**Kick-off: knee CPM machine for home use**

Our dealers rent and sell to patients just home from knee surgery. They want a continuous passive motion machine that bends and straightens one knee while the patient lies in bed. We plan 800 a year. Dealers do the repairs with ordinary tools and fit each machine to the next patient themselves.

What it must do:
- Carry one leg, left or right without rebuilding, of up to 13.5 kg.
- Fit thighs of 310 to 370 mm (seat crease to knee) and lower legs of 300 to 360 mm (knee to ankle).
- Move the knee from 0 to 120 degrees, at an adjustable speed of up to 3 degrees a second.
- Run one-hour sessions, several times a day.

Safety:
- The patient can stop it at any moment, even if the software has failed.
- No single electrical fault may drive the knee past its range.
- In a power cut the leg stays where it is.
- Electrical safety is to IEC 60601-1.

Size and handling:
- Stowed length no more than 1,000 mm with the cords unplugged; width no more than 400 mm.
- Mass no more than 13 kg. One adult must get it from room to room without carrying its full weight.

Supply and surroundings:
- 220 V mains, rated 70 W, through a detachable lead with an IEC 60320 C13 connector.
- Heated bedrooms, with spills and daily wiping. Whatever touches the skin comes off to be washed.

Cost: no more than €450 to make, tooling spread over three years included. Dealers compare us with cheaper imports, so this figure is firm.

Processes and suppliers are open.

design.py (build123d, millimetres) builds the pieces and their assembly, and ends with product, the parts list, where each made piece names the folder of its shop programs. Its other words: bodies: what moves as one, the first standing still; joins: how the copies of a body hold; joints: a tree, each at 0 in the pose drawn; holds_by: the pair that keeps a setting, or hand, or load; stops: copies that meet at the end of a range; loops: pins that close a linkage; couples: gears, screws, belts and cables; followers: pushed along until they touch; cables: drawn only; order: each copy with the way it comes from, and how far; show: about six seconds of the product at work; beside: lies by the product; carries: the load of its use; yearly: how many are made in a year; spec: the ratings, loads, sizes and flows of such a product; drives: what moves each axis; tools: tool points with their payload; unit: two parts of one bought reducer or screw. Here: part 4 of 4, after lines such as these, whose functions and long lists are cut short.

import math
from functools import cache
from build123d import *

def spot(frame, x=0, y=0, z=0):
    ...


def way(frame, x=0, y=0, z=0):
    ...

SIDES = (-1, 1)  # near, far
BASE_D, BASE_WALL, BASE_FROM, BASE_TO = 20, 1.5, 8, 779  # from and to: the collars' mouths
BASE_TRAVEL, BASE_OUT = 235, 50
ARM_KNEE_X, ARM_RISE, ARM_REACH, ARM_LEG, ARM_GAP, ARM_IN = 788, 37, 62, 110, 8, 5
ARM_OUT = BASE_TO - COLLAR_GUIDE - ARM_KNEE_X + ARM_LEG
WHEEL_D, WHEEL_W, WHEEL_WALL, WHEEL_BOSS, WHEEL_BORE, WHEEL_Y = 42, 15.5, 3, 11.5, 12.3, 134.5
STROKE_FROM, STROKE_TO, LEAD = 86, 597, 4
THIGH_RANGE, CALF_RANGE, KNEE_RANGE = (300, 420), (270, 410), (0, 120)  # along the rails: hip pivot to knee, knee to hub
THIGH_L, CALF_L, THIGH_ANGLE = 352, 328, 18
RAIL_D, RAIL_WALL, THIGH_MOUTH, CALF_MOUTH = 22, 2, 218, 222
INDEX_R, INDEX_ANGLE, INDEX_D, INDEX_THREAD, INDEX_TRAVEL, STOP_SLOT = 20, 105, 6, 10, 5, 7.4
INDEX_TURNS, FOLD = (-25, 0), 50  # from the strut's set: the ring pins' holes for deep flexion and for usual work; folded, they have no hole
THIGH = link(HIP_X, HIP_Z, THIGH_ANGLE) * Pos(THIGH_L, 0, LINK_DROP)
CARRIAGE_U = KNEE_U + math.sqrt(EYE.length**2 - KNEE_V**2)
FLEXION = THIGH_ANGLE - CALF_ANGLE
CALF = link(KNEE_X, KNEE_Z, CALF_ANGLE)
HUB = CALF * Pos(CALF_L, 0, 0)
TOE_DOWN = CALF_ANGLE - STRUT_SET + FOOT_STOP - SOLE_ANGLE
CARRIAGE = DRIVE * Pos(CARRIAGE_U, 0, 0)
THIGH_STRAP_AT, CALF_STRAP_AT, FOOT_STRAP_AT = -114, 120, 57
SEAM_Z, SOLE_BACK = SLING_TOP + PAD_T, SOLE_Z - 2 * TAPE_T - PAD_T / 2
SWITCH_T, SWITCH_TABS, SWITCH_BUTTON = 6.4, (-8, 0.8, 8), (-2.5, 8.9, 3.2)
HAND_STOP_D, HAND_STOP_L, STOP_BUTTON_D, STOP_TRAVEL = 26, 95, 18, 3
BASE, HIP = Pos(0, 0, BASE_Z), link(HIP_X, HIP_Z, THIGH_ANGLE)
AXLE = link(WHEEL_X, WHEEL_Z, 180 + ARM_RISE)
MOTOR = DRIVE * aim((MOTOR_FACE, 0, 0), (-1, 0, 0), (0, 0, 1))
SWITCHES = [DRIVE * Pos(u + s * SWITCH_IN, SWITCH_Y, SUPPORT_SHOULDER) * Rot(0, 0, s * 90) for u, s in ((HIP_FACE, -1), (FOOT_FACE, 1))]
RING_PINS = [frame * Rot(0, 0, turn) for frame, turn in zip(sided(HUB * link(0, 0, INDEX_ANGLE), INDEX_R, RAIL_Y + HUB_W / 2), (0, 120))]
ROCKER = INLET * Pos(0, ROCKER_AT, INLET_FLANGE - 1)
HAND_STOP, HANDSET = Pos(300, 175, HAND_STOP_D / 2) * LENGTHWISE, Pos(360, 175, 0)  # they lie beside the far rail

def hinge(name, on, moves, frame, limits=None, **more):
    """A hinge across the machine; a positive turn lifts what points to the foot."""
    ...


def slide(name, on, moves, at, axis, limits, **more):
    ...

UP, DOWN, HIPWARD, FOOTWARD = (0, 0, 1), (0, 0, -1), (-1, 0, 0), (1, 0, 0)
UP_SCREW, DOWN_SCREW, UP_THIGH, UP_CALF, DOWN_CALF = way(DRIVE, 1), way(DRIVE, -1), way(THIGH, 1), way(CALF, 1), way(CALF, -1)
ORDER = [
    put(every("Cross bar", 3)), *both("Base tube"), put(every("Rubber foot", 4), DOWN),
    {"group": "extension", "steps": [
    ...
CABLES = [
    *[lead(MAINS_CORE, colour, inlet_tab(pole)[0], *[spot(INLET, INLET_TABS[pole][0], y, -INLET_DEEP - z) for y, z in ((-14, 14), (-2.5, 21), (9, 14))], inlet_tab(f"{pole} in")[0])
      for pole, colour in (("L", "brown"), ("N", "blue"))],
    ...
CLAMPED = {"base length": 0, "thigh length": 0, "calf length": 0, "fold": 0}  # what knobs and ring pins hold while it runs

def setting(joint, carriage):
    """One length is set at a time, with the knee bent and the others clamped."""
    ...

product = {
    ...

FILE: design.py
    "joints": [
        slide("carriage", "frame", "carriage", spot(CARRIAGE), UP_SCREW, [STROKE_FROM - CARRIAGE_U, STROKE_TO - CARRIAGE_U], after=CLAMPED),
        {"name": "screw", "type": "hinge", "on": "frame", "moves": "screw", "at": spot(MOTOR), "axis": UP_SCREW},
        slide("base length", "frame", "extension", spot(BASE, BASE_FROM), HIPWARD, [-BASE_OUT, BASE_TRAVEL - BASE_OUT], after=setting("base length", -250), holds_by=["Knob stud-1", "Bow-1"]),
        # Drawn out, the wheel frame makes room for a straight mains plug.
        slide("wheel frame", "frame", "wheel frame", spot(BASE, BASE_TO), FOOTWARD, [-ARM_IN, ARM_OUT], holds_by=["Knob stud-3", "Wheel arm-1"]),
        hinge("hip", "extension", "hip links", HIP, [-11, 92], after=CLAMPED),
        slide("thigh length", "hip links", "thigh", spot(THIGH, -THIGH_MOUTH), UP_THIGH, [v - THIGH_L for v in THIGH_RANGE], after=setting("thigh length", -120), holds_by=["Knob stud-5", "Near hip link-1"]),
        # Usual holes: every leg straightens, the longest with the base 225 out. Holes for deep flexion: the struts stand more upright, for 120 degrees.
        # In both, flexion ends at the latest when the struts lean by 43 degrees, with the foot rest 35 or more above the deck (20 if the base is set far too short).
        {**hinge("knee", "thigh", "calf", THIGH, [v - FLEXION for v in KNEE_RANGE], after=CLAMPED), "axis": [0, 1, 0]},
        slide("calf length", "calf", "hubs", spot(CALF, CALF_MOUTH), UP_CALF, [v - CALF_L for v in CALF_RANGE], after=setting("calf length", -250), holds_by=["Knob stud-7", "Calf slider-1"]),
        *[slide(f"{name} ring pin", "hubs", f"{name} ring pin", spot(p), way(p, z=1), [0, INDEX_TRAVEL], holds_by=[f"Ring pin-{n}", f"Ring pin body-{n}"])
          for n, (name, p) in enumerate(zip(("near", "far"), RING_PINS), 1)],
        hinge("fold", "hubs", "struts", HUB, [-FOLD, -INDEX_TURNS[0]], after={"near ring pin": INDEX_TRAVEL, "far ring pin": INDEX_TRAVEL, "foot": 40, **setting("fold", -145)}, holds_by=["Ring pin-1", "Strut-1"]),
        hinge("foot", "hubs", "foot", HUB, [TOE_DOWN, 180], holds_by=["Friction washer-1", "Strut-1"]),
        *[hinge(f"{name} wheel", "wheel frame", f"{name} wheel", AXLE * Pos(0, s * WHEEL_Y, 0)) for name, s in zip(("near", "far"), SIDES)],
        *[slide(f"{name} limit", "frame", f"{name} limit", spot(p, *SWITCH_BUTTON), way(p, y=-1), [0, 1]) for name, p in zip(("hip", "foot"), SWITCHES)],
        {"name": "rocker", "type": "hinge", "on": "frame", "moves": "rocker", "at": spot(ROCKER), "axis": way(ROCKER, y=1), "range": [0, 18], "holds_by": ["Rocker-1", "Mains inlet-1"]},
        slide("stop button", "frame", "stop button", spot(HAND_STOP), way(HAND_STOP, z=-1), [0, STOP_TRAVEL], holds_by=["Stop button-1", "Hand stop-1"]),
    ],
    "stops": [*[{"joint": "knee", "at": end - FLEXION, "between": ["Knee stop-1", "Knee tongue-1"]} for end in KNEE_RANGE],
              {"joint": "foot", "at": TOE_DOWN, "between": ["Heel bracket-1", "Foot stop-1"]}],
    "loops": [{"between": ["struts", "carriage"], "at": spot(CARRIAGE), "axis": [0, 1, 0]}],
    "couples": [{"follows": "screw", "drive": "carriage", "ratio": -360 / LEAD, "between": ["Lead screw-1", "Lead nut-1"], "unit": True}],
    "followers": [{"joint": f"{name} limit", "between": [f"Limit plunger-{n}", f"Striker pad-{n}"], "toward": -1} for n, name in enumerate(("hip", "foot"), 1)],
    # 0.8 N m (2.6 A) on a lead of 4 at 35 % gives 440 N, and the bridge's limit of 3 A gives 500 N; the bridge's heat allows 300 N for good.
    # That limit holds for lifting a straight leg. It falls with flexion to 1 A, 170 N, at 120 degrees.
    # Toward extension it is 1.8 A, 300 N, at 120 degrees, where a short thigh stands past plumb and must be drawn back, and falls to 1 A with the leg straight.
    # A leg of 13.5 kg asks up to 190 N when straight, and 280 N on the way back from a hip bent by 120 degrees.
    # 350 rpm gives 23 mm/s, which is over 3.5 degrees a second at middle lengths.
    "drives": [{"joint": "carriage", "by": ["Gearbox-1", "Motor shaft-1"], "rated": 300, "peak": 500, "speed": 23}],
    "tools": [{"on": "Calf sling-1", "at": spot(CALF, CALF_STRAP_AT, 0, SEAM_Z), "payload_kg": 13.5}],
    "cables": CABLES,
    "order": ORDER,
    "beside": ["Hand stop-1", "Stop button-1", "Handset-1"],
    "show": [{"move": {"carriage": -440, **CLAMPED}, "seconds": 3}, {"move": {"carriage": 0, **CLAMPED}, "seconds": 3}],
    "carries": [{"on": ["Thigh sling-1"], "newtons": 85}, {"on": ["Calf sling-1"], "newtons": 40}, {"on": ["Sole pad-1"], "newtons": 12}],
    "spec": {"grams": 10400, "volts": 220, "watts": 70},
}
